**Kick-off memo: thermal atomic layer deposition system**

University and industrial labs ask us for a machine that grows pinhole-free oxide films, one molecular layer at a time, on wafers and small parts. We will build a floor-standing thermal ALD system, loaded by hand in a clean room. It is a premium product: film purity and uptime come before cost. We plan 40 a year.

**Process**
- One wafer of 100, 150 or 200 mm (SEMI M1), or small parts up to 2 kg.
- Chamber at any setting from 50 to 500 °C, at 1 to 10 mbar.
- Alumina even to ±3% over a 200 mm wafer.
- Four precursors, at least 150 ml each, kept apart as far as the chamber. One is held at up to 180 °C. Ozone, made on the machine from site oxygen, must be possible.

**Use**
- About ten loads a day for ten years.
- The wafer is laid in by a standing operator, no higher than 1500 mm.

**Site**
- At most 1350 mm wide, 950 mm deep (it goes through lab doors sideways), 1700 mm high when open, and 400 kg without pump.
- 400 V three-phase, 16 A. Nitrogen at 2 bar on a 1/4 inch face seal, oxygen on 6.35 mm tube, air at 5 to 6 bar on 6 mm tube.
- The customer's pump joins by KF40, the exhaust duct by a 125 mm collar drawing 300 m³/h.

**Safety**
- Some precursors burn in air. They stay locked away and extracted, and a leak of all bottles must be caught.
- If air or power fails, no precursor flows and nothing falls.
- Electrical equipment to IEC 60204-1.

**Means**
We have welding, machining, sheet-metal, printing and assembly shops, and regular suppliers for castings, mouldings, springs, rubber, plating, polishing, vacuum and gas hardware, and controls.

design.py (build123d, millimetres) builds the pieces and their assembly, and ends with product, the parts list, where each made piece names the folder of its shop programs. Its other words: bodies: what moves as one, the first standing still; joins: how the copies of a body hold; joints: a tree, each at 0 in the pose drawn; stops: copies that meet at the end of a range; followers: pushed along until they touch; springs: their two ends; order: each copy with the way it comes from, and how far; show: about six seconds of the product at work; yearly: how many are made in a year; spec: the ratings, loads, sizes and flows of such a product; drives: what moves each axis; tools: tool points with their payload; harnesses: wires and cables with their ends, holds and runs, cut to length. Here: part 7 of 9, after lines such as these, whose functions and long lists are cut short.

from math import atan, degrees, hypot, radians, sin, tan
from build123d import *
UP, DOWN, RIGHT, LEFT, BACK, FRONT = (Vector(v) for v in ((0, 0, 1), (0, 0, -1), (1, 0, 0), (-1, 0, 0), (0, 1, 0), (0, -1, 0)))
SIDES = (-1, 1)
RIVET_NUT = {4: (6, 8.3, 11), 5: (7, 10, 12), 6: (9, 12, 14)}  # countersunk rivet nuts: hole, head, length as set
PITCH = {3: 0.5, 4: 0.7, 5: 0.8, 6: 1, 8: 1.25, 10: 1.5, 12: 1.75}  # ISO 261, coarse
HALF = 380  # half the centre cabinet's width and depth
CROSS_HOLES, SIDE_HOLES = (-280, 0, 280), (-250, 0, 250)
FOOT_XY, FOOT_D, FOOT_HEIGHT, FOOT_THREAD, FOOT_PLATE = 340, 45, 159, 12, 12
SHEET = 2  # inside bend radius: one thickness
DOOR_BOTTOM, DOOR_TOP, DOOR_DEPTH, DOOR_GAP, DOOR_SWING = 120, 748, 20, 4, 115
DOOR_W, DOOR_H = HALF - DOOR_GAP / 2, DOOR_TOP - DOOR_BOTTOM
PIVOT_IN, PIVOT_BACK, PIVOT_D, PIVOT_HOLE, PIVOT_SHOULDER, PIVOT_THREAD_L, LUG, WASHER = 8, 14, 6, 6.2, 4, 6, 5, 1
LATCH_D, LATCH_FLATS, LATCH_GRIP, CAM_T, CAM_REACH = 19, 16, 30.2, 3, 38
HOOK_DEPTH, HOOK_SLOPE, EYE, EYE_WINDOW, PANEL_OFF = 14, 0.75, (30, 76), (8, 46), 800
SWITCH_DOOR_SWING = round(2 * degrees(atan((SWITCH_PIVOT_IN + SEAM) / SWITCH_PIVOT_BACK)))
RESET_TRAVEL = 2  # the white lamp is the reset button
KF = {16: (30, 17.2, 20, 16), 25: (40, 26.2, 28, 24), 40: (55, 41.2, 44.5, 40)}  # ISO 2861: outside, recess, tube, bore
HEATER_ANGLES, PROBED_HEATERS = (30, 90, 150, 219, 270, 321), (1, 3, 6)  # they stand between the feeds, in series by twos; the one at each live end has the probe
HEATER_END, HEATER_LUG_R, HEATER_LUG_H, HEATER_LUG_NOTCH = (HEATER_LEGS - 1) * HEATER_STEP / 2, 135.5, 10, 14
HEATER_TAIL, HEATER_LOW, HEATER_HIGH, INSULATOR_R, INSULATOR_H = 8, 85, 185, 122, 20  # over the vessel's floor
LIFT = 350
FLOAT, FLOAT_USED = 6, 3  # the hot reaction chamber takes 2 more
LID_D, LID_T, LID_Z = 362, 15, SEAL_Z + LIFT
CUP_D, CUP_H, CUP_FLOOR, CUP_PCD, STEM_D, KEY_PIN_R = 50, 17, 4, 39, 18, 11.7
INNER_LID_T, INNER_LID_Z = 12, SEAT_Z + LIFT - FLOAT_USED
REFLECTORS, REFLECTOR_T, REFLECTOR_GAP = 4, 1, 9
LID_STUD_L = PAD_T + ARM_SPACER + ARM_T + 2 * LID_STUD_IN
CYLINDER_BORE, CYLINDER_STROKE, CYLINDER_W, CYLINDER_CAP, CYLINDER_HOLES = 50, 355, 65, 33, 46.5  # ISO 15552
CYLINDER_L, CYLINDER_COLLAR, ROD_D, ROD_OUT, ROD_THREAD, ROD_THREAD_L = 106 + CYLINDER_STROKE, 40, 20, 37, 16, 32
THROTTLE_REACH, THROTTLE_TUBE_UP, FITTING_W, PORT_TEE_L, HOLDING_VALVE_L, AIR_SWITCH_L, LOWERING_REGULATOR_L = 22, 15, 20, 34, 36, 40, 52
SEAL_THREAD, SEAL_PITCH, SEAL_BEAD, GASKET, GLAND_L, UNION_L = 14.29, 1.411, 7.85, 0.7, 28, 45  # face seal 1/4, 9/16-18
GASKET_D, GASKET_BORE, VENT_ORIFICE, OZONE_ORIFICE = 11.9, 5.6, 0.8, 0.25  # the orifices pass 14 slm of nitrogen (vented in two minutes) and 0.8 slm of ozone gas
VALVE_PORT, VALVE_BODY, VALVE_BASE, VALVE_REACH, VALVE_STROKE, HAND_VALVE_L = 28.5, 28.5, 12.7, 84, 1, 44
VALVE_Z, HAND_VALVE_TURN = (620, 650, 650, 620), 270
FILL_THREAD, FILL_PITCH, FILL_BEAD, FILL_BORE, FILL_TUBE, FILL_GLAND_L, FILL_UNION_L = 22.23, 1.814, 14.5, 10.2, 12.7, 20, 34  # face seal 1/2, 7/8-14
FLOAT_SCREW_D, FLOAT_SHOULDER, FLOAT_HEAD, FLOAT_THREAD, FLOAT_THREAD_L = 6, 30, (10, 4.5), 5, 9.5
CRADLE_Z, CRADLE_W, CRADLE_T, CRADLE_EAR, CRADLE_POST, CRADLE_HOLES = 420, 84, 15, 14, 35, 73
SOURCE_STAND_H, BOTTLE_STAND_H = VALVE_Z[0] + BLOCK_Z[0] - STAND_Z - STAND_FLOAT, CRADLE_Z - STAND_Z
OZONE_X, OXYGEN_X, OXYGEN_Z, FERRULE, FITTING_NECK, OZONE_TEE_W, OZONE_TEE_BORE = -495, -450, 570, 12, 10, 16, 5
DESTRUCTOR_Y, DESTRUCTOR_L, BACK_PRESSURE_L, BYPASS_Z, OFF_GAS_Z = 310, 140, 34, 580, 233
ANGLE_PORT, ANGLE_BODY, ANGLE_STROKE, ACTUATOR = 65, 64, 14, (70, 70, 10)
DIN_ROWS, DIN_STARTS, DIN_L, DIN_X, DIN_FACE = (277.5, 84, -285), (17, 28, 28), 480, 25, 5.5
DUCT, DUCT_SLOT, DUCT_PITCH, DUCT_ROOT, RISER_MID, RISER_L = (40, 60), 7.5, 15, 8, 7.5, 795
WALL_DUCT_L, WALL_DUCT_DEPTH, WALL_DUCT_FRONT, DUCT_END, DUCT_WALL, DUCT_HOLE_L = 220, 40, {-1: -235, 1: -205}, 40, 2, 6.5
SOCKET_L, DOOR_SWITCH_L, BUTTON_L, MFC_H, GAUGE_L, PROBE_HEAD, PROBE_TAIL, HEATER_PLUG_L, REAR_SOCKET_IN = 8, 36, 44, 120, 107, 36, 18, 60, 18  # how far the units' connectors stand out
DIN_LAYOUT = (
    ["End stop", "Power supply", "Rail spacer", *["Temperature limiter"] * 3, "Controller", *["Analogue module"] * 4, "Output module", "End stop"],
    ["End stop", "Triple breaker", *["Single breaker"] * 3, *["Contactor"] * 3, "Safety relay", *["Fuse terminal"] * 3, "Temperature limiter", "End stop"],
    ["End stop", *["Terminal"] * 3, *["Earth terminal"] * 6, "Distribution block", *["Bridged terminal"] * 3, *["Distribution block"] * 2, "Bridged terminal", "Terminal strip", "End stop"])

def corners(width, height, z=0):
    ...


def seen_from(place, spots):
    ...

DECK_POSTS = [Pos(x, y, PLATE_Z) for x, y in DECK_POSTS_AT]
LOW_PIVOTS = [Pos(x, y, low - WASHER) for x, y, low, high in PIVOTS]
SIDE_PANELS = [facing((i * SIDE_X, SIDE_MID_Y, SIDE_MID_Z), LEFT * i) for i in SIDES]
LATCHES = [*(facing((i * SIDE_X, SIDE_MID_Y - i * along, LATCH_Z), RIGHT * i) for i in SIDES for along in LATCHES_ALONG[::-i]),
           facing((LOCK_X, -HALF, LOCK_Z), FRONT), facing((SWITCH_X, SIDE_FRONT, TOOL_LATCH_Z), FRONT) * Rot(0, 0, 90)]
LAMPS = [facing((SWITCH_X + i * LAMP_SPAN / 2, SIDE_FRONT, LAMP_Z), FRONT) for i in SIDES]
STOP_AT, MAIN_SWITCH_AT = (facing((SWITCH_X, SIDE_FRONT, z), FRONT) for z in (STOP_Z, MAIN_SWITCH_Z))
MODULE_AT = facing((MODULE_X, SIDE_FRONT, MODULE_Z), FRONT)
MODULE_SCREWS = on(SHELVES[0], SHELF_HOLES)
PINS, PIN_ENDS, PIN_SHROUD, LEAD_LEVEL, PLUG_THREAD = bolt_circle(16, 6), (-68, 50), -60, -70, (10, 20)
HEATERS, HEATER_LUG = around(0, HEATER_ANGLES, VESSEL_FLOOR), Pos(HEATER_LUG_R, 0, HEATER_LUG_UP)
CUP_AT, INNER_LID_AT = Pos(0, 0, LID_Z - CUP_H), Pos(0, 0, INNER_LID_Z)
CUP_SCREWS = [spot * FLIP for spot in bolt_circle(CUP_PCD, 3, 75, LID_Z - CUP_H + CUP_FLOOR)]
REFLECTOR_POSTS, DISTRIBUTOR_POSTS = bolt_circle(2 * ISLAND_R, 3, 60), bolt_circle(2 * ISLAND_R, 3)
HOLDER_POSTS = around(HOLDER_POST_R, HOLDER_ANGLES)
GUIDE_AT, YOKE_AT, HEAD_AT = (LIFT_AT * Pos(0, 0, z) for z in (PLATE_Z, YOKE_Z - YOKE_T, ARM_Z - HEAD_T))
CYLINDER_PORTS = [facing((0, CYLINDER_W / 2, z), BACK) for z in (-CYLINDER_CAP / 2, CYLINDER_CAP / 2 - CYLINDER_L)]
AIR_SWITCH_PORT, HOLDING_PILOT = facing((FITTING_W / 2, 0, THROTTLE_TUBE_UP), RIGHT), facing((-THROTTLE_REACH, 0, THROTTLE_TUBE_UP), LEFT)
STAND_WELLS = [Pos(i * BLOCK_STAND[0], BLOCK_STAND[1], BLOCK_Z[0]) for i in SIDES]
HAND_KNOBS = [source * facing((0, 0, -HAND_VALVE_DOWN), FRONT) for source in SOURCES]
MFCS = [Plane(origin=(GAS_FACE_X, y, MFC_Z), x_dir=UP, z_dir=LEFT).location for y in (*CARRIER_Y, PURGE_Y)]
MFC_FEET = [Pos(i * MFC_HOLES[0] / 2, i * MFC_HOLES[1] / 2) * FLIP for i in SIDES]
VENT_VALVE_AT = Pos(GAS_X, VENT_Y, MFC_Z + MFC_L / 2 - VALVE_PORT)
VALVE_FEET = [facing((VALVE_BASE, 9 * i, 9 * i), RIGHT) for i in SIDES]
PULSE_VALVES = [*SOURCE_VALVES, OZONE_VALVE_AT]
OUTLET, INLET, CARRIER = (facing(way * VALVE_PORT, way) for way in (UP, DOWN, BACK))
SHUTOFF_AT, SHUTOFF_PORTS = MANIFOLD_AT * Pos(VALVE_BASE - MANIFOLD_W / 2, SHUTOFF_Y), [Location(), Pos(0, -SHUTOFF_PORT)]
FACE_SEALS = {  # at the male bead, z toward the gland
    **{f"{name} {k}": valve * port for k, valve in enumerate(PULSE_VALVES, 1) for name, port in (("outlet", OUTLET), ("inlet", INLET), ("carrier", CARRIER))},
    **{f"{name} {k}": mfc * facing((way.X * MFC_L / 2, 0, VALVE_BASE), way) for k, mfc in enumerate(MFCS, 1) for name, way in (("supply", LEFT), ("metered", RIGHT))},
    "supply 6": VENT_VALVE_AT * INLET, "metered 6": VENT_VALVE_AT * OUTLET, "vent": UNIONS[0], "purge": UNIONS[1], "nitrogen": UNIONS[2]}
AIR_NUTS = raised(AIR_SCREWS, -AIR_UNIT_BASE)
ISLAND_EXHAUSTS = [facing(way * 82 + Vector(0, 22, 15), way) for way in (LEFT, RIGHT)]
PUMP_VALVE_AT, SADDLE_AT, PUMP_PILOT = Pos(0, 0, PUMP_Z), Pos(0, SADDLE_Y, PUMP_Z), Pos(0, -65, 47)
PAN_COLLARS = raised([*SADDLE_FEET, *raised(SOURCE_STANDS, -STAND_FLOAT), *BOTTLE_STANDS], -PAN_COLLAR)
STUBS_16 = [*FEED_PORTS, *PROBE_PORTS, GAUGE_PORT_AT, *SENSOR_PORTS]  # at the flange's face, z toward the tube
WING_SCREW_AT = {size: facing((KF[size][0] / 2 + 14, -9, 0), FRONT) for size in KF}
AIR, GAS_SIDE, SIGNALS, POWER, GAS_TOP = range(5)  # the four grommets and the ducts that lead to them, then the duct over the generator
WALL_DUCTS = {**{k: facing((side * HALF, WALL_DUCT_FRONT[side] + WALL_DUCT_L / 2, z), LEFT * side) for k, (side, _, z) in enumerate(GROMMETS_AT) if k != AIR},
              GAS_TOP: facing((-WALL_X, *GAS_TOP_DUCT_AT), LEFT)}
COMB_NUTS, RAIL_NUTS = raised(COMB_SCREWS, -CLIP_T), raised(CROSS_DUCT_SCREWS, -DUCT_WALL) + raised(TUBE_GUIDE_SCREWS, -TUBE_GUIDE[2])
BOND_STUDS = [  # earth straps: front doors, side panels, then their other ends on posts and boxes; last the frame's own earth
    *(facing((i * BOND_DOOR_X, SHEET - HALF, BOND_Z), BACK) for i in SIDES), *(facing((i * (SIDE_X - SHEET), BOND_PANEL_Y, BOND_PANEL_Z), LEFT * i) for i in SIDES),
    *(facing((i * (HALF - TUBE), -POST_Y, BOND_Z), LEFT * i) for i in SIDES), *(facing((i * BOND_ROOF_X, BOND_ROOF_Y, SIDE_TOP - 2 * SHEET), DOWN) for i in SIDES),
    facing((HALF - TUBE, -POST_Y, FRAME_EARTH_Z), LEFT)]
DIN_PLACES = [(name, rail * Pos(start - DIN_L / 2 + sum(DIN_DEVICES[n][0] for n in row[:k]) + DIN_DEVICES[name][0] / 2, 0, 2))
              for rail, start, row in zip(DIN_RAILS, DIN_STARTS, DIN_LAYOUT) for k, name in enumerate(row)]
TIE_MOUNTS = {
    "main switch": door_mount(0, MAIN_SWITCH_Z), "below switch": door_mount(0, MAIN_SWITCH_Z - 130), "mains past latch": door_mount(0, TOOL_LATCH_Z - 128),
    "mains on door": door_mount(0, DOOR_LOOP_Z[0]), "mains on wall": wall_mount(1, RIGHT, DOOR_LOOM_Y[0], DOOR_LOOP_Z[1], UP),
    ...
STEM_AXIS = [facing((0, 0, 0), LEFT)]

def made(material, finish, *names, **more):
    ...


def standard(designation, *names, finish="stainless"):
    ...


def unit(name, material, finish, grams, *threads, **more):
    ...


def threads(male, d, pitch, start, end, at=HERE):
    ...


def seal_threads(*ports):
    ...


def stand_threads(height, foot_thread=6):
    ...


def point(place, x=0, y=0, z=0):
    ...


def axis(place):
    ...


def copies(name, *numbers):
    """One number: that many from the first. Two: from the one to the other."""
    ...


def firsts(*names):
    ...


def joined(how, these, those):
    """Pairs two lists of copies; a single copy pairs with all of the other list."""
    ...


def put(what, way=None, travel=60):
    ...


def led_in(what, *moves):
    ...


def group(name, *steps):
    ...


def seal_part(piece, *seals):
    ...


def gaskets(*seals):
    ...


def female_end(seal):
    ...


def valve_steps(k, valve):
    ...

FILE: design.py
def bracket_steps(k):
    """An unheated source's valve goes in with its bracket on."""
    return [group(f"valve {k + 1}", put([f"Pulse valve-{k + 1}", f"Pulse stem-{k + 1}"]), put(f"Valve spacer-{k}", RIGHT), put(BRACKET_COPIES[k - 1], RIGHT),
                  put(copies("Valve screw", 2 * k - 1, 2 * k), RIGHT)),
            *valve_steps(k + 1, f"@valve {k + 1}"),
            *(led_in(copies(part, 2 * k - 1, 2 * k), RIGHT * 22, FRONT * 15, DOWN * 100, FRONT * 400) for part in ("Lug washer", "Lug screw"))]


def cover_steps(name, k, inward):
    return group(name, put(CLADDING_COPIES[k - 1]), *(put(sponge, inward) for sponge in LAGGING_COPIES[k - 1]), put(copies("Lagging spacer", 2 * k - 1, 2 * k), inward))


def bottle_steps(k, *aside):
    return [group(f"flask {k}", put(f"Bottle union-{k}"), put(f"Bottle cap-{k}", DOWN), put(f"Bottle-{k}", DOWN)),
            group(f"bottle {k}", put(female_end(f"inlet {k}")), put(f"Hand valve-{k}", DOWN), put([f"Bottle gland-{k}", f"Bottle nut-{k}"], DOWN), put(f"Bottle gasket-{k}", DOWN),
                  put(f"@flask {k}", DOWN), put(f"Hand knob-{k}", axis(HAND_KNOBS[k - 1])), put(gaskets(f"inlet {k}"), UP)),
            led_in(f"@bottle {k}", DOWN * 16, *aside, FRONT * 400)]


def cradle_steps(k):
    aside, out = (LEFT if k == 1 else RIGHT) * 30, FRONT * 400
    return [group(f"cradle {k}", put(f"Bottle cradle-{k}"), put(f"Bottle stand-{k}", DOWN)),
            led_in(f"@cradle {k}", FRONT * 20, aside, FRONT * (130 if k < 3 else 210), UP * 25, out), put(f"Stand screw-{k + 2}", DOWN),
            *bracket_steps(k), *bottle_steps(k + 1), led_in(f"Bottle jaw-{k}", FRONT * 28, aside, out), led_in(copies("Jaw screw", 2 * k - 1, 2 * k), FRONT * 28, DOWN * 90, out)]


def line_in(line, behind=10):
    return led_in(line, RIGHT * 50, DOWN * 24, BACK * behind, RIGHT * 35, BACK * 500)


def latch_steps(number, knob):
    out = LATCHES[number - 1].z_axis.direction
    return [put([f"Latch barrel-{number}", knob], out), *(put(f"{name}-{number}", -out) for name in ("Latch nut", "Latch cam", "Cam screw"))]


def earth_steps(lug, *parts):
    return [put(f"Earth {part}", axis(lug), 20) for part in parts]


def bond(number):
    return [f"Earth stud-{number + 1}", f"Earth washer-{number + 3}", f"Earth nut-{number + 4}"]


def bond_steps(*numbers):
    return [put(part, axis(BOND_STUDS[number - 1]), 20) for number in numbers for part in bond(number)]


def wall_duct_steps(k):
    """A duct with its rivet nuts and screws; the cover waits for the looms."""
    out, number = axis(WALL_DUCTS[k]), list(WALL_DUCTS).index(k) + 1
    return [put(copies("Duct nut", 2 * number - 1, 2 * number), out), put(f"Wall duct-{number}", out), put(copies("Wall duct screw", 2 * number - 1, 2 * number), out)]


def mount_steps(host):
    return [put(MOUNT_COPIES[name], axis(place), 20) for name, (owner, place) in TIE_MOUNTS.items() if owner == host]


def door_steps(name, number, low_way, high_way):
    return [put(f"Pivot washer-{number}", UP, 20), put(f"@{name}", FRONT, 80), led_in(f"Pivot screw-{number + 3}", *high_way), led_in(f"Pivot screw-{number}", *low_way)]


def door_seals(number):
    return [f"Upright door seal-{number}", *copies("Cross door seal", 2 * number - 1, 2 * number)]


def pivot_ways(inward):
    """A front door is hung standing open; as it is drawn shut, its pivot screws come round the lower end of the jamb."""
    round_jamb = (inward * (HALF - PIVOT_IN - 10.5), UP * 300, inward * -290, BACK * 800)
    return (UP * 11, *round_jamb), (DOWN * (DOOR_H - 11), *round_jamb)


def hinge(name, parent, place, way, limits, **more):
    return {"name": name, "type": "hinge", "on": parent, "moves": name, "at": point(place), "axis": list(way), "range": limits, **more}


def slide(name, parent, place, way, limits, **more):
    return {**hinge(name, parent, place, way, limits, **more), "type": "slide"}


LATCH = "quarter-turn latch, barrel 19, grip 30, ramped cam 38"
GENERATOR = "ozone generator 230 V 300 W, 20 g/h from oxygen, rack unit"  # it shuts off and meters its own oxygen
CYLINDER = "ISO air cylinder 50 x 355, magnetic piston, 1178 N at 6 bar"
FEMALE_END = "face seal 1/4 female end: weld gland for tube 6.35, 28 long, with its nut 9/16-18"
PULSE_VALVE = "three-port ALD diaphragm valve 1/4 face seal, air actuator to open, spring to shut, high-temperature seat, 230 C"
VENT_VALVE = "gas diaphragm valve 1/4 face seal, air actuator to open, spring to shut"
NITROGEN_VALVE = "gas diaphragm valve, surface mount 1.125, air actuator to open, spring to shut"
FILL_END = "face seal 1/2 female end: reducing weld gland for tube 6.35, 20 long, with its nut 7/8-14"
HAND_VALVE = "gas diaphragm valve, weld ends 6.35, insulating hand knob, high-temperature seat, 230 C"
PUMP_VALVE = "vacuum angle valve KF40, air actuator to open, spring to shut"
MFC = "mass flow controller 1/4 face seal, 1 slm, 28.5 wide, 24 V 4 W, 4 to 20 mA, M12 connector"
LAMP = "signal lamp 22 mm, LED, 24 V, with legend carrier"
RESET = "illuminated push button 22 mm, spring return, 1 NO, LED, 24 V, with legend carrier"
STOP = "emergency off switch, 22 mm, tall 40 mm head, twist release, 2 NC, 24 V"
MAIN_SWITCH = "main switch 32 A 400 V, 2 positions 0-1, 3-pole, door mounting"
LATCH_BODIES = ("left front latch", "left rear latch", "right front latch", "right rear latch", "door lock", "switch door latch")
LATCH_PARENTS = ("left panel", "left panel", "right panel", "right panel", "right door", "switch door")
LATCH_KNOBS = (*copies("Lock knob", 2, 3), *copies("Wing knob", 2), "Lock knob-1", "Tool insert-1")
VALVE_BODIES = ("pulse 1", "pulse 2", "pulse 3", "pulse 4", "ozone pulse")
GENERATOR_PARTS = [*firsts("Generator case", "Faceplate", "Generator breaker", "Breaker lever", "Generator display", "Generator dial", "Needle knob", "Generator socket"),
                   *copies("Generator handle", 2), *copies("Breaker screw", 4), *copies("Generator led", 5), *copies("Generator toggle", 2)]
DIN_COPIES = [f"{name}-{[n for n, _ in DIN_PLACES[:k + 1]].count(name)}" for k, (name, _) in enumerate(DIN_PLACES)]
DIN_ROW_COPIES = [DIN_COPIES[sum(map(len, DIN_LAYOUT[:k])):][:len(row)] for k, row in enumerate(DIN_LAYOUT)]
SUPPLY_SEALS = [f"supply {k}" for k in range(1, 7)]
GAS_LINES = {"First carrier line-1": ("carrier 1", "metered 1"), "Second carrier line-1": ("carrier 2", "metered 2"), "Third carrier line-1": ("carrier 3", "metered 3"),
             "Fourth carrier line-1": ("carrier 4", "outlet 5"), "Purge line-1": ("purge", "metered 5"), "Vent line-1": ("vent", "metered 6"), "Ozone tee-1": ("inlet 5",)}
NECK_TUBES = ["Long neck tube-1", "Short neck tube-1", "Short neck tube-2", "Long neck tube-2"]
NECK_SLEEVES = ["Hot sleeve-1", *copies("Neck sleeve", 3)]
VESSEL_PROBES, VESSEL_SENSORS = firsts("Chamber thermocouple", "Probe feedthrough"), firsts("Vessel gauge", "Vacuum switch", "Relief valve")
VESSEL_STUBS = [*copies("KF16 stub", 6), *copies("KF16 stub", 8, 10), "KF25 stub-1", "KF40 stub-1", *copies("Gas union", 2)]
TRAP_FILLING = firsts("Trap catalyst", "Trap mesh", "Trap baffle")
RIVET_NUT_HOSTS = {
    "Frame nut": [rail for rail in (*copies("Side rail", 4), "Side rail-1", "Side rail-3", "Panel rail-2", "Rear rail-2") for _ in SIDE_HOLES],
    "Rear nut": [rail for rail in ("Rear rail-1", "Rear mid rail-1", "Rear mid rail-1", "Rear rail-2") for _ in CROSS_HOLES],
    "Sheet nut": [bracket for bracket in copies("Cover bracket", 4) for _ in SIDES] + ["Gas box-1"] * len(AIR_NUTS + COMB_NUTS) + ["Panel rail-1"] * len(RAIL_NUTS),
    "Duct nut": ["Gas box-1" if k in (GAS_SIDE, GAS_TOP) else "Electrical box-1" for k in WALL_DUCTS for _ in SIDES]}
MOUNT_COPIES = dict(zip(TIE_MOUNTS, copies("Tie mount", len(TIE_MOUNTS))))
BOND_HOSTS = ["Left door-1", "Right door-1", *copies("Side panel", 2), "Post-1", "Post-3", "Gas box-1", "Electrical box-1", "Post-3"]
PANEL_WAYS = [Vector(HOOK_SLOPE * i, 0, 1).normalized() for i in SIDES]
HOT_SOURCE_WAY = (LEFT * 90, DOWN * 30, FRONT * 450)
BRACKET_COPIES, CLADDING_COPIES = [*copies("Short valve bracket", 2), "Long valve bracket-1"], firsts("Front cladding", "Rear cladding")
LAGGING_COPIES = (firsts("Side lagging", "Top lagging", "Carrier lagging", "Bottom lagging", "Front lagging"),
                  ["Side lagging-2", "Top lagging-2", *firsts("Plug lagging", "Stand lagging", "Rear lagging")])

PIECES = {
    **made("stainless steel 304", "stainless", "Post", "Side rail", "Sill", "Panel rail", "Rear rail", "Rear mid rail", "Foot plate", "Hinge lug", "Strike", "Floor tray",
           "Top plate", "Deck", "Deck post", "Front panel", "Panel post", "Left door", "Right door", "Door strip", "Rear panel", "Extraction collar", "Bulkhead", "Gas box",
           "Gas front cover", "Gas rear cover", "Electrical box", "Electrical front cover", "Electrical rear cover", "Shelf", "Side panel", "Hook", "Switch door", "Switch door lug",
           "Keeper", "Column well", "Cover bracket", "Column head", "Gas plate", "Switch tab"),
    **made("stainless steel 304L", "polished stainless", "Vessel flange", "Vessel shell", "Vessel bottom", "KF16 stub", "KF25 stub", "KF40 stub", "Hanger cup", "Tee tube",
           "Trap lid", "Trap rim", "Trap shell", "Trap floor", "Trap baffle", "Pump flange"),
    **made("stainless steel 316L", "polished stainless", "Inner shield", "Middle shield", "Outer shield", "Shield comb", "Floor shield", "Floor spacer", "Spacer", "Lid spacer",
           "Hanger stem", "Source neck", "Long neck tube", "Short neck tube", "Bottle cap", "Bottle", "Manifold", "First carrier line", "Second carrier line", "Third carrier line",
           "Fourth carrier line", "Purge line", "Vent line", "Vent riser", "Ozone line", "Ozone tee", "Bypass line", "Off gas line", "Oxygen line", "Neck flange", "Neck cap"),
    **made("stainless steel 316L", "dark grey stainless", "Reaction flange", "Reaction bowl", "Exhaust tube", "Feed tube", "Distributor"),
    **made("stainless steel 316L", "#6c6c6c stainless", "Lid hub", "Channel plug", "Reflector"),
    **made("stainless steel 316L", "#787878 stainless", "Reaction lid", threads=threads(False, 4, PITCH[4], 0, 7.3, HOLDER_POSTS + DISTRIBUTOR_POSTS)
           + threads(False, 4, PITCH[4], INNER_LID_T, INNER_LID_T - 5.3, REFLECTOR_POSTS)),
    **made("stainless steel 316L", "dark grey stainless", "Holder post"),
    **made("stainless steel 304L", "polished stainless", "Vacuum lid", threads=threads(False, 8, PITCH[8], LID_T, LID_T - 10)
           + threads(False, 4, PITCH[4], CUP_FLOOR - CUP_H, CUP_FLOOR - CUP_H - 8.3, seen_from(Pos(0, 0, LID_Z), CUP_SCREWS))),
    **made("stainless steel 304", "stainless", "Source stand", threads=stand_threads(SOURCE_STAND_H, FLOAT_THREAD)),
    **made("stainless steel 304", "stainless", "Bottle stand", threads=stand_threads(BOTTLE_STAND_H)),
    **made("aluminium 6061-T6", "anodised aluminium", "Rear block", threads=threads(False, 6, PITCH[6], 0, 12, STAND_WELLS)),
    **made("aluminium 6061-T6", "anodised aluminium", "Bottle cradle", threads=threads(False, 6, PITCH[6], 0, CRADLE_T, [Pos(0, CRADLE_POST)])),
    **made("silicone", "#b5523a rubber", "Rear lagging", "Front lagging"),
    **made("stainless steel 316L", "#6c6c6c stainless", "Holder"),
    **made("stainless steel 304", "stainless", "Hanger spring"),
    **made("aluminium 6061-T6", "anodised aluminium", "Arm", "Arm spacer", "Guide housing", "Guide cap", "Yoke", "Front block", "Saddle", "Saddle cap", "Bush spacer", "Bottle jaw"),
    **made("aluminium 6061-T6", "aluminium", "Neck sleeve"),
    **made("acetal (POM)", "white plastic", "Line comb", "Tube guide"),
    **made("hardened shaft steel", "chrome", "Column", "Guide rod"),
    **made("galvanised steel DX51D", "zinc steel", "Mounting plate"),
    **made("FR4", "green plastic", "Interface board"),
    **made("foam", "black foam", "Foam strip"),
    **made("rubber FKM", "black rubber", "Lid pad"),
    **made("stainless steel 304", "stainless", "Fan bracket", "Door jamb", "Front liner", "Hook eye", "Rod sleeve"),
    **made("foam", "black foam", "Upright door seal", "Cross door seal"),
    **made("stainless steel 316L", "polished stainless", "Chamber locator", "Manifold plug"),
    **made("copper", "nickel", "Hot sleeve"),
    **made("aluminium 6061-T6", "anodised aluminium", "Saddle foot"),
    **made("silicone", "#b5523a rubber", "Side lagging", "Carrier lagging", "Plug lagging", "Top lagging", "Bottom lagging", "Stand lagging"),
    **made("stainless steel 304", "stainless", "Front cladding", "Rear cladding", "Lagging spacer", "Short valve bracket", "Long valve bracket", "Valve spacer",
           "Drip pan", "Pan end", "Pan divider", "Pan side wall", "Pan collar"),
    **made("stainless steel 304L", "polished stainless", "Valve lug"),
    **made("stainless steel 316L", "polished stainless", "Feed shield", "Seat pin"),
    **made("stainless steel 304", "stainless", "Loom bar", "Gas loom bar"),

    **standard("ISO7380 M4x6", "Gear screw"),
    **standard("ISO7380 M4x8", "Flow controller screw", "Relay screw"),
    **standard("ISO7380 M4x10", "Keeper screw"),
    **standard("ISO7380 M4x12", "Cover screw", "Duct screw", "Wall duct screw"),
    **standard("ISO7380 M4x16", "Air unit screw"),
    **standard("ISO7380 M4x20", "Comb screw"),
    **standard("ISO7380 M4x25", "Tube guide screw"),
    **standard("ISO7380 M4x40", "Fan screw"),
    **standard("ISO7380 M5x8", "Cam screw", "Gas plate screw"),
    **standard("ISO7380 M5x10", "Generator screw", "Standoff screw", "Pump flange screw", "Bracket screw", "Earth screw", "Bar screw"),
    **standard("ISO7380 M5x16", "Rear screw"),
    **standard("ISO7380 M5x20", "Cap screw", "Lagging screw"),
    **standard("ISO7380 M5x25", "Hot valve screw"),
    **standard("ISO7380 M6x16", "Floor screw", "Box screw"),
    **standard("ISO10642 M5x25", "Valve screw"),
    **standard("ISO10642 M6x25", "Plate screw"),
    **standard("ISO4762 M3x6", "Board screw"),
    **standard("ISO4762 M4x16", "Nitrogen valve screw"),
    **standard("ISO4762 M5x16", "Trap screw", "Earth bolt"),
    **standard("ISO4762 M5x25", "Jaw screw"),
    **standard("ISO4762 M5x40", "Block screw"),
    **standard("ISO4762 M5x70", "Rod lock screw"),
    **standard("ISO4762 M6x12", "Panel screw"),
    **standard("ISO4762 M6x16", "Destructor screw"),
    **standard("ISO4762 M6x20", "Deck screw", "Guide screw", "Lug screw"),
    **standard("ISO4762 M6x35", "Stand screw"),
    **standard("ISO4762 M6x40", "Saddle bolt"),
    **standard("ISO4762 M6x60", "Saddle screw"),
    **standard("ISO4762 M8x20", "Guide rod screw", "Cylinder screw"),
    **standard("ISO4762 M8x25", "Arm screw"),
    **standard("ISO4762 M8x35", "Flange screw"),
    **standard("ISO10642 M8x25", "Head screw"),
    **standard("ISO10642 M8x35", "Yoke screw"),
    **standard("ISO7089 M5", "Earth washer"),
    **standard("ISO7089 M6", "Lug washer"),
    "Saddle washer": unit("thick washer DIN6340 M6, 17 x 3, stainless", "stainless steel 304", "stainless", 4.6),
    **standard("ISO7089 M16", "Rod washer"),
    **standard("ISO4032 M5", "Earth nut"),
    **standard("ISO10511 M4", "Fan nut"),
    **standard("ISO4032 M12", "Foot nut"),
    **standard("ISO4035 M10x1", "Draught switch nut"),
    **standard("ISO4035 M14x1", "Inlet nut"),
    **standard("ISO4035 M16x1.5", "Rod nut"),
    **standard("DIN1587 M8", "Dome nut"),
    **standard(f"ROD M8x{LID_STUD_L}", "Lid stud"),
    **standard("ISO2338 3x16", "Key pin"),
    **standard("ISO2338 5x50", "Lid dowel"),
    **standard("ISO2338 5x20", "Arm dowel"),
    **{name: unit(f"vented button head screw M4 x {length}, electropolished 316L", "stainless steel 316L", "stainless", grams, *threads(True, 4, PITCH[4], 0, -length))
       for name, length, grams in (("Distributor screw", 6, 1), ("Holder screw", 55, 5.3))},  # bare, as they stand in the ozone
    **{name: unit(f"vented {head} screw M4 x {length}, silver-plated stainless", "stainless steel 316", "stainless", grams, *threads(True, 4, PITCH[4], 0, -length))
       for name, head, length, grams in (("Insulator screw", "button head", 8, 1.2), ("Reflector screw", "button head", 35, 3.4),
                                         ("Cup screw", "socket cap", 20, 2.6), ("Hub screw", "socket cap", 30, 3.5), ("Shield screw", "socket cap", 45, 4.7))},
    **{name: unit(f"blind rivet nut M{d}, countersunk head, knurled, stainless", "stainless steel 304", "stainless", grams,
                  *threads(False, d, PITCH[d], d + 1 - RIVET_NUT[d][2], -RIVET_NUT[d][2]))
       for name, d, grams in (("Sheet nut", 4, 1.2), ("Duct nut", 4, 1.2), ("Rear nut", 5, 1.6), ("Frame nut", 6, 3.4))},
    **standard("STANDOFF M5x12", "Standoff"),
    **standard("STANDOFF M3x12", "Board standoff"),
    **{name: {"bought": f"ORING {size}", "material": "rubber FKM", "finish": "black rubber"}
       for name, size in (("Lid seal", "335x5"), ("Trap seal", "115x3"))},
    **{f"KF{size} {part}": unit(f"centering ring KF{size} with FKM O-ring", material, finish, size / share)
       for size in KF for part, material, finish, share in (("ring", "stainless steel 304", "stainless", 5), ("seal", "rubber FKM", "black rubber", 8))},
    **{f"KF{size} {part}": unit(f"two-jaw flange clamp KF{size}", "aluminium", "aluminium", grams, *threads(False, 5, 0.8, -9.5, -18, tapped))
       for size, grams in zip(KF, (20, 25, 33)) for part, tapped in (("clamp", [WING_SCREW_AT[size]]), ("jaw", []))},
    "Wing screw": unit("wing screw M5 x 18 for a flange clamp", "zinc steel", "zinc steel", 12, *threads(True, 5, 0.8, 0, -18)),

    "Foot": unit("levelling foot M12 x 125, stainless base 45, 450 kg", "stainless steel 304", "polished stainless", 300, *threads(True, FOOT_THREAD, 1.75, 36, FOOT_HEIGHT)),
    "Pivot screw": unit("shoulder screw 6 x 4, M5 with a locking patch", "stainless steel 304", "stainless", 4, *threads(True, 5, 0.8, 0, -PIVOT_THREAD_L)),
    "Float screw": unit("shoulder screw 6 x 30, M5 with a locking patch", "stainless steel 304", "stainless", 11, *threads(True, FLOAT_THREAD, PITCH[FLOAT_THREAD], 0, -FLOAT_THREAD_L)),
    "Pivot washer": unit("thrust washer 6 x 12 x 1", "PTFE", "white plastic", 0.2),
    "Buffer": {"bought": "FOOT 10x3"},
    "Grommet": unit("rubber grommet for a hole of 50 in sheet of 2", "rubber EPDM", "black rubber", 6),
    "Door switch": unit("plunger door interlock switch M12, 24 V, 2 NC, with an M8 connector", "PA6-GF30", "black plastic", 35, *threads(True, 12, 1, -12, 0)),
    "Latch barrel": unit(LATCH, "zinc", "chrome", 32, *threads(True, LATCH_D, 1, 0, -20)),
    "Latch nut": unit(LATCH, "zinc steel", "zinc steel", 6, *threads(False, LATCH_D, 1, 0, 4)),
    **{name: unit(LATCH, "zinc", "chrome", grams, *threads(False, 5, 0.8, -LATCH_GRIP - CAM_T, 7 - LATCH_GRIP)) for name, grams in (("Wing knob", 95), ("Lock knob", 85), ("Tool insert", 28))},
    "Latch cam": unit(LATCH, "zinc steel", "zinc steel", 19),
    "Key": unit(LATCH, "brass", "nickel", 8),
    "Key ring": unit("split key ring 22", "spring steel", "nickel", 1),
    "Lamp body": unit(LAMP, "PA6", "chrome", 25, *threads(True, 22, 1, 0, -14)),
    "Amber lens": unit(LAMP, "PC", "#9a7434 plastic", 3),
    "Reset body": unit(RESET, "PA6", "chrome", 30, *threads(True, 22, 1, 0, -14)),
    "White lens": unit(RESET, "PC", "white plastic", 6),
    "Stop body": unit(STOP, "PA6", "black plastic", 42, *threads(True, 22, 1, 0, -14)),
    "Stop button": unit(STOP, "PA6", "#b8281e plastic", 14),
    "Stop shroud": unit("emergency stop shroud for a 22 mm button", "PA6", "#e0cc00 plastic", 60),
    "Button nut": unit("panel nut M22 x 1", "PA6", "black plastic", 2, *threads(False, 22, 1, 0, 6)),
    "Switch plate": unit(MAIN_SWITCH, "PA6", "black plastic", 60, *threads(True, 22, 1, 0, -14)),
    "Switch grip": unit(MAIN_SWITCH, "PA6", "#8e1c18 plastic", 20),
    "Switch contacts": unit(MAIN_SWITCH, "PA6-GF30 V0", "light grey plastic", 150, *threads(False, 22, 1, -SHEET, -15)),
    "Generator case": unit(GENERATOR, "aluminium", "aluminium", 11000, *threads(False, 5, 0.8, -SHEET, -12, seen_from(MODULE_AT, MODULE_SCREWS))),
    "Faceplate": unit(GENERATOR, "aluminium", "#454648 paint", 600),
    "Generator handle": unit(GENERATOR, "aluminium", "light grey paint", 38),
    **{name: unit(GENERATOR, "ABS", "black plastic", grams) for name, grams in (
        ("Generator breaker", 8), ("Generator led", 0.3), ("Generator toggle", 4), ("Generator display", 12), ("Generator dial", 14), ("Generator socket", 5))},
    **{name: unit(GENERATOR, "ABS", "white plastic", 3) for name in ("Breaker lever", "Needle knob")},
    "Breaker screw": unit(GENERATOR, "zinc steel", "zinc steel", 0.5),

    "Gas union": unit("face seal 1/4 male weld connector", "stainless steel 316L", "stainless", 40, *seal_threads(Location())),
    "Feedthrough": unit("heater power feedthrough on KF25, six ceramic-shrouded pins, 15 A 1 kV", "stainless steel 304", "stainless", 90, *threads(True, KF[25][2], 1.5, *PLUG_THREAD)),
    "Heater plug": unit("screw-on plug for a power feedthrough, six sockets, 15 A 1 kV", "PEEK", "#b8a888 plastic", 40, *threads(False, KF[25][2], 1.5, *PLUG_THREAD)),
    "Lead socket": unit("push-on ceramic connector for a feedthrough pin of 1.3, with spring clip, 15 A", "ceramic", "white", 3),
    "Chamber thermocouple": unit("sheathed thermocouple K 3 x 284 on a KF16 flange, with a PEEK push-pull socket", "stainless steel 316", "stainless", 62),
    "Sheath thermocouple": unit("duplex thermocouple K, M4 tip, alloy 600 sheath 1.5 x 500 with ceramic plug, for vacuum", "stainless alloy 600", "stainless", 3, *threads(True, 4, 0.7, 0, 8)),
    "Probe feedthrough": unit("thermocouple feedthrough on KF16, six pairs K, with a ceramic connector inside and a PEEK push-pull socket outside", "stainless steel 304", "stainless", 75),
    "Vessel gauge": unit("piezo and Pirani gauge KF16, 0.001 to 1500 mbar, with atmosphere switch, 24 V 1 W, M12 connector", "stainless steel 304", "grey paint", 170),
    "Vacuum switch": unit("vacuum interlock switch KF16, two contacts that close under 50 mbar, 24 V, M12 connector", "stainless steel 304", "stainless", 140),
    "Relief valve": unit("vacuum-tight relief valve KF16, opens 20 mbar over the room, FKM seat", "stainless steel 304", "stainless", 95),
    "Vessel thermostat": unit("bimetal thermostat on an M5 stud, opens at 140 C, 24 V, tabs 4.8", "stainless steel 304", "stainless", 12, *threads(True, 5, 0.8, 0, -6)),
    "Heater": unit("tubular heater 6.5 mm, alloy 800 sheath, four legs, 500 W, one of a series pair for 230 V, for vacuum, with sealed mineral-insulated cold leads",
                   "stainless alloy 800", "dark grey stainless", 135, *threads(False, 4, 0.7, 0, HEATER_LUG_H, [HEATER_LUG])),
    "Insulator": unit("vented ceramic standoff 10 x 20, M4", "ceramic", "white", 5, *threads(True, 4, 0.7, 0, -6), *threads(False, 4, 0.7, INSULATOR_H, INSULATOR_H - 8)),
    "Ball bush": unit("linear ball bush 40 x 60 x 80, standard, 2160 N", "bearing steel", "ground steel", 585),
    "Wiper": unit("rod wiper 40 x 50 x 5", "rubber NBR", "black rubber", 4),
    "Grease nipple": unit("grease nipple DIN 71412 A M6", "zinc steel", "zinc steel", 2.5, *threads(True, 6, 1, 0, -5.5)),
    "Rod lock": unit("rod lock for a shaft of 40, spring applied, air released, 1400 N", "aluminium", "black anodised", 950),
    "Yoke bush": unit("sintered bronze bush 20 x 26 x 20", "sintered bronze", "bronze", 29),
    "Lift cylinder": unit(CYLINDER, "aluminium", "anodised aluminium", 1930, *threads(False, 8, 1.25, 0, 16, corners(CYLINDER_HOLES, CYLINDER_HOLES, -CYLINDER_L)),
                          *threads(False, 13.16, 1.337, 0, -10, CYLINDER_PORTS)),
    "Lift rod": unit(CYLINDER, "chromed steel C45", "chrome", 1250, *threads(True, ROD_THREAD, 1.5, ROD_OUT, ROD_OUT + ROD_THREAD_L)),
    "Reed switch": unit("reed switch 24 V with slot clamp and a lead of 2.5 m", "PA6", "black plastic", 5),
    "Throttle": unit("two-way flow control G1/4, one needle meters in and one out, tube 6", "brass", "nickel", 45, *threads(True, 13.16, 1.337, 0, -8)),

    "Port tee": unit("male and female tee G1/4 with a G1/8 branch", "brass", "nickel", 85, *threads(True, 13.16, 1.337, 0, -8),
                     *threads(False, 13.16, 1.337, PORT_TEE_L, PORT_TEE_L - 10), *threads(False, 9.73, 0.907, 0, -8, [AIR_SWITCH_PORT])),
    "Holding valve": unit("pilot-operated check valve G1/4 with hand release, pilot tube 4", "brass", "nickel", 90, *threads(True, 13.16, 1.337, 0, -8),
                          *threads(False, 13.16, 1.337, HOLDING_VALVE_L, HOLDING_VALVE_L - 10)),
    "Lift pressure switch": unit("electronic air pressure switch G1/8, two set points, 0 to 10 bar, 24 V, M8 connector", "brass", "nickel", 60, *threads(True, 9.73, 0.907, 0, -6)),
    "Lowering regulator": unit("screw-in air pressure regulator G1/4 with return check valve, set and locked at 1 bar, tube 6", "brass", "nickel", 60, *threads(True, 13.16, 1.337, 0, -8)),
    "Guide rod washer": unit("thick washer DIN6340 M8, 23 x 4, stainless", "stainless steel 304", "stainless", 11),
    "Gasket": unit("face seal gasket 1/4, nickel", "nickel alloy 200", "nickel", 0.5),
    **{name: unit(f"face seal gasket 1/4 with an orifice of {d}, nickel", "nickel alloy 200", "nickel", 0.7) for name, d in (("Vent orifice", VENT_ORIFICE), ("Ozone orifice", OZONE_ORIFICE))},
    "Gland": unit(FEMALE_END, "stainless steel 316L", "stainless", 8),
    "Gland nut": unit(FEMALE_END, "stainless steel 316", "stainless", 28, *threads(False, SEAL_THREAD, SEAL_PITCH, -12.7, -2)),
    "Pulse valve": unit(PULSE_VALVE, "stainless steel 316L", "stainless", 290, *seal_threads(INLET, OUTLET, CARRIER), *threads(False, 5, 0.8, 0, -7, VALVE_FEET)),
    "Pulse stem": unit(PULSE_VALVE, "stainless steel 316L", "stainless", 25),
    "Vent valve": unit(VENT_VALVE, "stainless steel 316L", "stainless", 275, *seal_threads(INLET, OUTLET), *threads(False, 5, 0.8, 0, -7, VALVE_FEET)),
    "Vent stem": unit(VENT_VALVE, "stainless steel 316L", "stainless", 25),
    "Nitrogen valve": unit(NITROGEN_VALVE, "stainless steel 316L", "stainless", 230),
    "Nitrogen stem": unit(NITROGEN_VALVE, "stainless steel 316L", "stainless", 20),
    "Port seal": unit("metal C-seal gasket for a surface mount port", "stainless steel 316L", "stainless", 0.2),
    "Bottle gland": unit(FILL_END, "stainless steel 316L", "stainless", 17),
    "Bottle nut": unit(FILL_END, "stainless steel 316", "stainless", 52, *threads(False, FILL_THREAD, FILL_PITCH, -14.2, -2)),
    "Bottle gasket": unit("face seal gasket 1/2, nickel", "nickel alloy 200", "nickel", 1.3),
    "Bottle union": unit("face seal 1/2 male weld connector", "stainless steel 316L", "stainless", 68, *threads(True, FILL_THREAD, FILL_PITCH, -4.8, -18)),
    "Hand valve": unit(HAND_VALVE, "stainless steel 316L", "stainless", 180),
    "Hand knob": unit(HAND_VALVE, "phenolic", "black plastic", 18),
    "Cartridge heater": unit("cartridge heater 8 x 60, M10 fitting, 230 V 200 W, earthed, with PTFE leads of 2.5 m", "stainless steel 304", "stainless", 40, *threads(True, 10, 1.5, 0, 8)),
    "Block thermocouple": unit("duplex thermocouple K 3 x 30, two separate elements, M6 fitting, with screened PTFE leads of 2.5 m", "stainless steel 304", "stainless", 8, *threads(True, 6, 1, 0, 8)),
    "Flow controller": unit(MFC, "stainless steel 316L", "stainless", 436, *threads(False, 4, 0.7, 0, -7, MFC_FEET),
                            *seal_threads(*seen_from(MFCS[0], [FACE_SEALS["supply 1"], FACE_SEALS["metered 1"]]))),
    "Flow controller case": unit(MFC, "aluminium sheet and electronics", "grey paint", 300),
    **{name: unit("bulkhead compression union for tube 6.35", "stainless steel 316", "stainless", 55, *threads(True, 14, 1, 0, -2 * FERRULE)) for name in ("Oxygen inlet", "Off gas outlet")},
    "Back pressure valve": unit("in-line check valve for ozone, opens at 0.7 bar, tube 6.35 to G1/4", "stainless steel 316", "stainless", 105, *threads(True, 13.16, 1.337, 0, -8)),
    "Ozone destructor": unit("catalytic ozone destructor 50 x 140, 5 l/min, G1/4 to tube 6.35", "stainless steel 316", "stainless", 620,
                             *threads(False, 13.16, 1.337, DESTRUCTOR_L, DESTRUCTOR_L - 10)),
    "Air inlet": unit("bulkhead push-in union for tube 6", "brass", "nickel", 45, *threads(True, 14, 1, 0, -2 * FERRULE)),
    "Valve island": unit("pilot valve island, nine 3/2 and one 5/2 solenoid valves in two supply zones, 24 V 10 W, 12-pin M12 connector", "aluminium", "light grey plastic", 950, *threads(False, 9.73, 0.907, 0, -8, ISLAND_EXHAUSTS)),
    "Silencer": unit("sintered exhaust silencer G1/8", "sintered bronze", "bronze", 9, *threads(True, 9.73, 0.907, 0, -6)),
    "Air regulator": unit("air filter-regulator G1/4 with gauge and bracket", "aluminium", "grey paint", 280),
    "Gauge": unit("capacitance gauge KF16, 10 mbar, with a deposition baffle, 24 V 1 W, D-sub 9", "stainless steel 304", "grey paint", 337),
    "Trap mesh": unit("knitted stainless mesh cartridge 109 x 66", "stainless steel 304", "stainless", 380),
    "Trap catalyst": unit("ozone catalyst cartridge 109 x 42, manganese oxide on a honeycomb", "ceramic", "dark grey", 220),
    "Pump valve": unit(PUMP_VALVE, "stainless steel 304", "stainless", 1100),
    "Pump poppet": unit(PUMP_VALVE, "stainless steel 304", "stainless", 150),
    "Bellows": unit("corrugated vacuum hose KF40, 250 long", "stainless steel 304", "stainless", 330),

    "Tie mount": unit("stud-welded cable tie mount for ties to 4.8, stainless", "stainless steel 304", "stainless", 9),
    "Earth stud": unit("earthing weld stud M5 x 12 with a flange of 13, stainless", "stainless steel 304", "stainless", 2.6, *threads(True, 5, 0.8, 2, 12)),
    "Din rail": unit("top-hat rail 35 x 7.5, 480 long", "zinc steel", "zinc steel", 170),
    **{piece + part: unit(f"slotted wiring duct {DUCT[0]} x {depth} with snap-on cover, {length} long", "PVC", "grey plastic", round(length * grams_per_mm))
       for piece, length, depth in (("Duct", DIN_L, DUCT[1]), ("Riser duct", RISER_L, DUCT[1]), ("Wall duct", WALL_DUCT_L, WALL_DUCT_DEPTH))
       for part, grams_per_mm in (("", depth / 180), (" cover", 0.1))},
    **{piece: unit(name, "PA6-GF30 V0", finish, grams) for piece, name, finish, grams in (
        ("End stop", "rail end clamp", "grey plastic", 8),
        ("Power supply", "rail power supply 24 V 5 A 120 W", "aluminium", 432),
        ("Safety relay", "configurable safety relay, two-channel inputs, monitored reset, five outputs limited to 1 A, 24 V 5 W", "yellow plastic", 520),
        ("Temperature limiter", "safety temperature limiter, thermocouple K, 24 V", "dark grey plastic", 160),
        ("Controller", "rail logic controller, 16 inputs, 16 outputs, RS-485, outputs and sensor supplies limited to 1 A, 24 V 12 W", "dark grey plastic", 415),
        ("Analogue module", "rail analogue module, 4 inputs, 2 outputs, sensor supplies limited to 0.5 A, 24 V 2 W", "dark grey plastic", 220),
        ("Output module", "rail output module, 4 relays, 24 V 1 W", "dark grey plastic", 120),
        ("Triple breaker", "circuit breaker 3-pole C10 400 V", "light grey plastic", 204),
        ("Single breaker", "circuit breaker 1-pole C4 230 V", "light grey plastic", 70),
        ("Contactor", "contactor 3-pole 25 A with a mirror contact and two-wire clamps, coil 24 V DC", "light grey plastic", 254),
        ("Terminal", "rail terminal 4 mm2 32 A", "grey plastic", 9),
        ("Distribution block", "rail distribution terminal block, 20 ways, 4 mm2 32 A", "blue plastic", 115),
        ("Bridged terminal", "rail distribution terminal block, 6 ways, 4 mm2 32 A", "grey plastic", 35),
        ("Fuse terminal", "rail fuse terminal with a fuse 5 x 20 of 1 A, and a through terminal for the return", "grey plastic", 35),
        ("Terminal strip", "rail terminal strip, 16 through terminals 1.5 mm2", "grey plastic", 75),
        ("Rail spacer", "rail end bracket, 5 wide", "grey plastic", 6),
        ("Earth terminal", "rail earth terminal 4 mm2", "green plastic", 14))},
    "Solid state relay": unit("touch-safe solid state relay 25 A 230 V, control 24 V", "PBT-GF30 V0", "black plastic", 103),
    "Fan": unit("axial fan 92 x 92 x 25 with ribbed corners and tabs 2.8, 24 V 2 W, 87 m3/h", "PBT-GF30", "black plastic", 95),
    "Vessel fan": unit("axial fan 120 x 120 x 25 with ribbed corners and tabs 2.8, 24 V 5 W, 135 m3/h", "PBT-GF30", "black plastic", 170),
    "Vessel fan guard": unit("moulded finger guard 120 x 120", "PA6-GF30 V0", "black plastic", 28),
    "Fan guard": unit("moulded finger guard 92 x 92", "ABS V0", "black plastic", 12),
    "Draught switch": unit("differential pressure switch 20 to 300 Pa, M10 nipple, 24 V, M8 connector", "PA6-GF30", "grey plastic", 70, *threads(True, 10, 1, 0, -14)),
    "Mains gland": unit("cable gland M20 for cable 13", "brass", "nickel", 45, *threads(True, 20, 1.5, 0, -14)),
    "Rear socket": unit("circular panel feed-through connector M20, 5 pins, coded, M12 inside", "brass", "nickel", 40, *threads(True, 20, 1.5, 0, -REAR_SOCKET_IN)),
    "Socket nut": unit("lock nut M20 x 1.5", "brass", "nickel", 12, *threads(False, 20, 1.5, 0, 6)),
}

BODIES = {
    "frame": ["Post-1"],
    "lift": [*firsts("Column", "Column head", "Yoke", "Yoke bush", "Lift rod", "Rod sleeve", "Rod washer", "Rod nut", "Arm", "Arm spacer", "Lid pad", "Arm dowel", "Lid stud", "Dome nut", "Vacuum lid",
                     "Hanger cup", "Key pin", "Hanger spring"), *copies("Lid dowel", 2), *copies("Head screw", 3), *copies("Yoke screw", 3), *copies("Arm screw", 4), *copies("Cup screw", 3)],
    "float": [*firsts("Hanger stem", "Hub screw", "Reaction lid", "Lid hub", "Distributor", "Holder"), *copies("Channel plug", 4), *copies("Distributor screw", 3),
              *copies("Reflector", REFLECTORS), *copies("Lid spacer", 3), *copies("Spacer", 7, 15), *copies("Reflector screw", 3), *copies("Holder post", 4), *copies("Holder screw", 4)],
    "left door": firsts("Left door", "Door strip") + bond(1) + door_seals(1),
    "right door": ["Right door-1", "Latch barrel-5", "Latch nut-5", *bond(2), *door_seals(2)],
    "left panel": ["Side panel-1", *copies("Hook", 4), *copies("Latch barrel", 2), *copies("Latch nut", 2), *bond(3)],
    "right panel": ["Side panel-2", *copies("Hook", 5, 8), *copies("Latch barrel", 3, 4), *copies("Latch nut", 3, 4), *bond(4)],
    "switch door": [*firsts("Switch door", "Amber lens", "Stop body", "Stop shroud", "Switch plate", "Switch contacts"), "Latch barrel-6", "Latch nut-6",
                    "Lamp body-1", "Reset body-1", *copies("Button nut", 3), "Earth stud-1", "Earth washer-2", "Earth nut-2",
                    *(MOUNT_COPIES[name] for name, (host, _) in TIE_MOUNTS.items() if host == "Switch door-1")],
    **{body: [knob, f"Latch cam-{k}", f"Cam screw-{k}", *(["Key-1", "Key-2", "Key ring-1"] if body == "door lock" else [])]
       for k, (body, knob) in enumerate(zip(LATCH_BODIES, LATCH_KNOBS), 1)},
    "main switch": ["Switch grip-1"],
    "emergency stop": ["Stop button-1"],
    "reset": ["White lens-1"],
    **{body: [f"Pulse stem-{k}"] for k, body in enumerate(VALVE_BODIES, 1)},
    **{f"hand valve {k}": [knob] for k, knob in enumerate(copies("Hand knob", 4), 1)},
    "vent": ["Vent stem-1"],
    "nitrogen valve": ["Nitrogen stem-1"],
    "pump valve": ["Pump poppet-1"],
}

# Welds are TIG; the boxes' front covers, brackets and shelves are spot welded, the gas lines orbitally.
JOINS = [
    *joined("weld", copies("Side rail", 2), "Post-1"), *joined("weld", copies("Side rail", 2), "Post-2"),
    *joined("weld", copies("Side rail", 3, 4), "Post-3"), *joined("weld", copies("Side rail", 3, 4), "Post-4"),
    *(join for post in ("Post-1", "Post-3") for join in joined("weld", ["Sill-1", *copies("Panel rail", 2)], post)),
    *(join for post in ("Post-2", "Post-4") for join in joined("weld", ["Rear mid rail-1", *copies("Rear rail", 2)], post)),
    *(join for nut, hosts in RIVET_NUT_HOSTS.items() for join in joined("crimp", copies(nut, len(hosts)), hosts)),  # rivet nuts are upset behind the wall
    *joined("weld", copies("Foot plate", 4), copies("Post", 4)),
    *joined("weld", copies("Hinge lug", 4), ["Foot plate-1", "Foot plate-3", "Post-1", "Post-3"]),
    ["Strike-1", "Panel rail-1", "weld"], *joined("glue", copies("Buffer", 2), ["Sill-1", "Strike-1"]),
    *(join for hosts in ("Strike-1", "Sill-1", ["Post-1", "Post-3"]) for join in joined("weld", copies("Door jamb", 2), hosts)), *joined("weld", "Front liner-1", copies("Panel rail", 2)),
    *joined("glue", door_seals(1), "Left door-1"), *joined("glue", door_seals(2), "Right door-1"),
    *joined("weld", copies("Hook eye", 2), "Gas box-1"), *joined("weld", copies("Hook eye", 3, 4), "Electrical box-1"),
    *joined("weld", ["Column well-1", *copies("Deck post", len(DECK_POSTS))], "Deck-1"), *joined("weld", copies("Panel post", 4), "Front panel-1"),
    ["Door strip-1", "Left door-1", "weld"], ["Extraction collar-1", "Rear panel-1", "weld"],
    *joined("weld", ["Gas front cover-1", "Switch tab-1", *copies("Cover bracket", 2), *copies("Shelf", 2)], "Gas box-1"),
    *joined("weld", ["Electrical front cover-1", "Switch tab-2", *copies("Cover bracket", 3, 4)], "Electrical box-1"),
    *joined("weld", copies("Switch door lug", 2), "Electrical front cover-1"), *joined("weld", copies("Earth stud", len(BOND_HOSTS) + 1), ["Switch door-1", *BOND_HOSTS]),
    *joined("press", copies("Standoff", 4), "Gas box-1"), *joined("press", copies("Standoff", 5, 8), "Electrical box-1"),
    *joined("glue", copies("Foam strip", 2), "Gas box-1"), *joined("glue", copies("Foam strip", 3, 4), "Electrical box-1"),
    *joined("weld", copies("Hook", 4), "Side panel-1"), *joined("weld", copies("Hook", 5, 8), "Side panel-2"),
    *joined("snap", copies("Grommet", 2), "Gas box-1"), *joined("snap", copies("Grommet", 3, 4), "Electrical box-1"),
    *joined("linked", "Key ring-1", copies("Key", 2)),
    *joined("weld", firsts("Vessel flange", "Vessel bottom"), "Vessel shell-1"),
    *joined("weld", [*VESSEL_STUBS, "Chamber locator-1"], "Vessel bottom-1"), *joined("clamp", copies("Lead socket", len(PINS)), "Feedthrough-1"),
    *joined("weld", copies("Shield comb", 6), "Inner shield-1"),  # the two cooler shields grow less, so they only stand in the combs' slots
    *(join for shield in firsts("Middle shield", "Outer shield") for join in joined("rests", shield, copies("Shield comb", 3))),
    *joined("rests", copies("Shield comb", 3), "Vessel bottom-1"),
    *joined("weld", copies("Feed tube", 4) + copies("Feed shield", 4), "Reaction flange-1"), *joined("press", copies("Seat pin", 3), "Reaction flange-1"),
    ["Reaction bowl-1", "Reaction flange-1", "weld"], ["Exhaust tube-1", "Reaction bowl-1", "weld"], ["Exhaust tube-1", "Vessel bottom-1", "rests"],
    *joined("weld", ["Lid hub-1", *copies("Channel plug", 4)], "Reaction lid-1"),
    ["Key pin-1", "Hanger cup-1", "press"], *joined("press", copies("Lid dowel", 2), "Vacuum lid-1"), ["Arm dowel-1", "Column head-1", "press"], ["Yoke bush-1", "Yoke-1", "press"],
    *joined("weld", copies("Neck flange", 4) + copies("Neck cap", 4), copies("Source neck", 4)),
    *joined("weld", NECK_TUBES, copies("Neck cap", 4)), *joined("crimp", NECK_SLEEVES, NECK_TUBES),
    *joined("weld", NECK_TUBES, seal_part("Gland", *(f"outlet {k}" for k in range(1, 5)))),
    *joined("weld", copies("Hand valve", 4), seal_part("Gland", *(f"inlet {k}" for k in range(1, 5)))),
    *joined("weld", copies("Bottle gland", 4), copies("Hand valve", 4)), *joined("weld", copies("Bottle cap", 4), copies("Bottle union", 4)),
    *joined("weld", copies("Bottle cap", 4), copies("Bottle", 4)),
    *(join for skin, pads in zip(CLADDING_COPIES, LAGGING_COPIES) for join in joined("glue", pads, skin)),
    *joined("weld", copies("Valve lug", 3), "Vessel bottom-1"), *joined("weld", copies("Pan end", 2) + copies("Pan side wall", 2) + ["Pan divider-1"] + copies("Pan collar", len(PAN_COLLARS)), "Drip pan-1"),
    *joined("clamp", ["Front block-1", *copies("Bottle jaw", 3)], ["Hot sleeve-1", *copies("Bottle", 2, 4)]), ["Vent riser-1", *seal_part("Gland", "supply 6"), "weld"],
    *joined("weld", [*seal_part("Gland", *SUPPLY_SEALS[:5]), "Vent riser-1", "Gas union-3", "Manifold plug-1"], "Manifold-1"), [*seal_part("Gland", "metered 4", "carrier 5"), "weld"],
    *(join for line, ends in GAS_LINES.items() for join in joined("weld", line, seal_part("Gland", *ends))),
    *joined("snap", "Line comb-1", firsts("Vent line", "Purge line", "First carrier line", "Second carrier line", "Third carrier line")),
    *joined("crimp", firsts("Ozone line", "Oxygen line"), "Generator case-1"), ["Oxygen line-1", "Oxygen inlet-1", "crimp"],
    *joined("weld", firsts("Ozone line", "Bypass line"), "Ozone tee-1"), ["Bypass line-1", "Back pressure valve-1", "crimp"],
    *joined("crimp", "Off gas line-1", firsts("Ozone destructor", "Off gas outlet")), ["Bottle jaw-4", "Ozone destructor-1", "clamp"],
    *joined("weld", ["KF40 stub-2", "KF40 stub-3", "KF16 stub-7"], "Tee tube-1"), *joined("weld", copies("KF40 stub", 4, 5), firsts("Trap lid", "Trap floor")),
    *joined("weld", firsts("Trap rim", "Trap floor"), "Trap shell-1"), *joined("weld", copies("KF40 stub", 6, 7), "Pump flange-1"),
    *joined("rests", TRAP_FILLING, ["Trap floor-1", *TRAP_FILLING[:2]]),
    *joined("clamp", copies("KF16 clamp", len(STUBS_16)), copies("KF16 stub", len(STUBS_16))),
    *joined("clamp", copies("KF16 clamp", len(STUBS_16)), [*copies("Neck flange", 4), *VESSEL_PROBES, "Gauge-1", *VESSEL_SENSORS]),
    *joined("clamp", "KF25 clamp-1", firsts("KF25 stub", "Feedthrough")),
    *joined("clamp", copies("KF40 clamp", 5), ["KF40 stub-1", "KF40 stub-3", "KF40 stub-5", "Pump valve-1", "Bellows-1"]),
    *joined("clamp", copies("KF40 clamp", 5), ["KF40 stub-2", "KF40 stub-4", "Pump valve-1", "Bellows-1", "KF40 stub-6"]),
    ["Saddle cap-1", "Pump valve-1", "clamp"], *joined("clamp", copies("Reed switch", 2), "Lift cylinder-1"),
    *([f"End stop-{k + 1}", f"Din rail-{k // 2 + 1}", "clamp"] for k in range(6)), *joined("press", copies("Board standoff", 4), "Mounting plate-1"),
    *([host, MOUNT_COPIES[name], "weld"] for name, (host, _) in TIE_MOUNTS.items()),
]

JOINTS = [
    slide("lift", "frame", GUIDE_AT, UP, [-LIFT, 0]),
    slide("float", "lift", CUP_AT, UP, [0, FLOAT]),
    hinge("right door", "frame", LOW_PIVOTS[1], UP, [0, DOOR_SWING], holds_by="hand", after={"door lock": 90}),
    hinge("left door", "frame", LOW_PIVOTS[0], DOWN, [0, DOOR_SWING], holds_by="hand", after={"door lock": 90, "right door": 90}),
    hinge("switch door", "frame", LOW_PIVOTS[2], UP, [0, SWITCH_DOOR_SWING], holds_by="hand", after={"switch door latch": 90}),
    *(slide(f"{side} panel", "frame", panel, way, [0, PANEL_OFF], comes_out=True, holds_by="hand", after={f"{side} front latch": 90, f"{side} rear latch": 90})
      for side, panel, way in zip(("left", "right"), SIDE_PANELS, PANEL_WAYS)),
    *(hinge(body, parent, latch, axis(latch), [0, 90], holds_by=[f"Latch barrel-{k}", knob])
      for k, (body, parent, latch, knob) in enumerate(zip(LATCH_BODIES, LATCH_PARENTS, LATCHES, LATCH_KNOBS), 1)),
    hinge("main switch", "switch door", MAIN_SWITCH_AT, FRONT, [0, 90], holds_by=firsts("Switch plate", "Switch grip")),
    slide("emergency stop", "switch door", STOP_AT, BACK, [0, 4], holds_by=firsts("Stop body", "Stop button")),
    slide("reset", "switch door", LAMPS[1], BACK, [0, RESET_TRAVEL]),
    *(slide(body, "frame", valve, axis(valve * STEM_AXIS[0]), [0, VALVE_STROKE]) for body, valve in zip(VALVE_BODIES, PULSE_VALVES)),
    *(hinge(f"hand valve {k}", "frame", knob, axis(knob), [-HAND_VALVE_TURN, 0], holds_by=[f"Hand valve-{k}", f"Hand knob-{k}"]) for k, knob in enumerate(HAND_KNOBS, 1)),
    slide("vent", "frame", VENT_VALVE_AT, LEFT, [0, VALVE_STROKE]),
    slide("nitrogen valve", "frame", SHUTOFF_AT, UP, [0, VALVE_STROKE]),
    slide("pump valve", "frame", PUMP_VALVE_AT, FRONT, [0, ANGLE_STROKE]),
]

ORDER = [
    # Frame
    put("Post-1"), put(copies("Side rail", 2), BACK), put("Post-2", BACK),
    put(["Sill-1", "Rear mid rail-1", *copies("Panel rail", 2), *copies("Rear rail", 2)], RIGHT),
    put(["Post-3", "Post-4"], RIGHT), put(copies("Side rail", 3, 4), RIGHT), put(copies("Foot plate", 4), DOWN),
    put([*copies("Hinge lug", 4), "Strike-1"], FRONT), put([*copies("Door jamb", 2), "Front liner-1"], FRONT),
    put(copies("Sheet nut", 17, 18), BACK), put(copies("Sheet nut", 19, 24), DOWN),
    put(copies("Frame nut", 6), LEFT), put(copies("Frame nut", 7, 12), RIGHT), put(copies("Frame nut", 13, 24), UP), put(copies("Rear nut", 12), BACK), *bond_steps(5, 6, 9),
    put(["Door switch-1", "Door switch-5", "Duct-6"], BACK), put(copies("Duct screw", 2), BACK), *mount_steps("Panel rail-1"),
    *(step for k in range(1, 5) for step in (group(f"foot {k}", put(f"Foot-{k}"), put(f"Foot nut-{k}", UP)), put(f"@foot {k}", DOWN))),
    put("Floor tray-1", LEFT, 800), put(copies("Floor screw", 6), UP),
    group("drip pan", put("Drip pan-1"), put(copies("Pan collar", len(PAN_COLLARS)), UP), put(copies("Pan end", 2), UP), put(["Pan divider-1", *copies("Pan side wall", 2)], UP)), put("@drip pan", UP),
    put("Top plate-1", UP), put(copies("Plate screw", 6), UP),

    # Vessel and hot zone
    *(group(f"heater {k}", put(f"Heater-{k}"), put(f"Sheath thermocouple-{n}", DOWN)) for n, k in enumerate(PROBED_HEATERS, 1)),
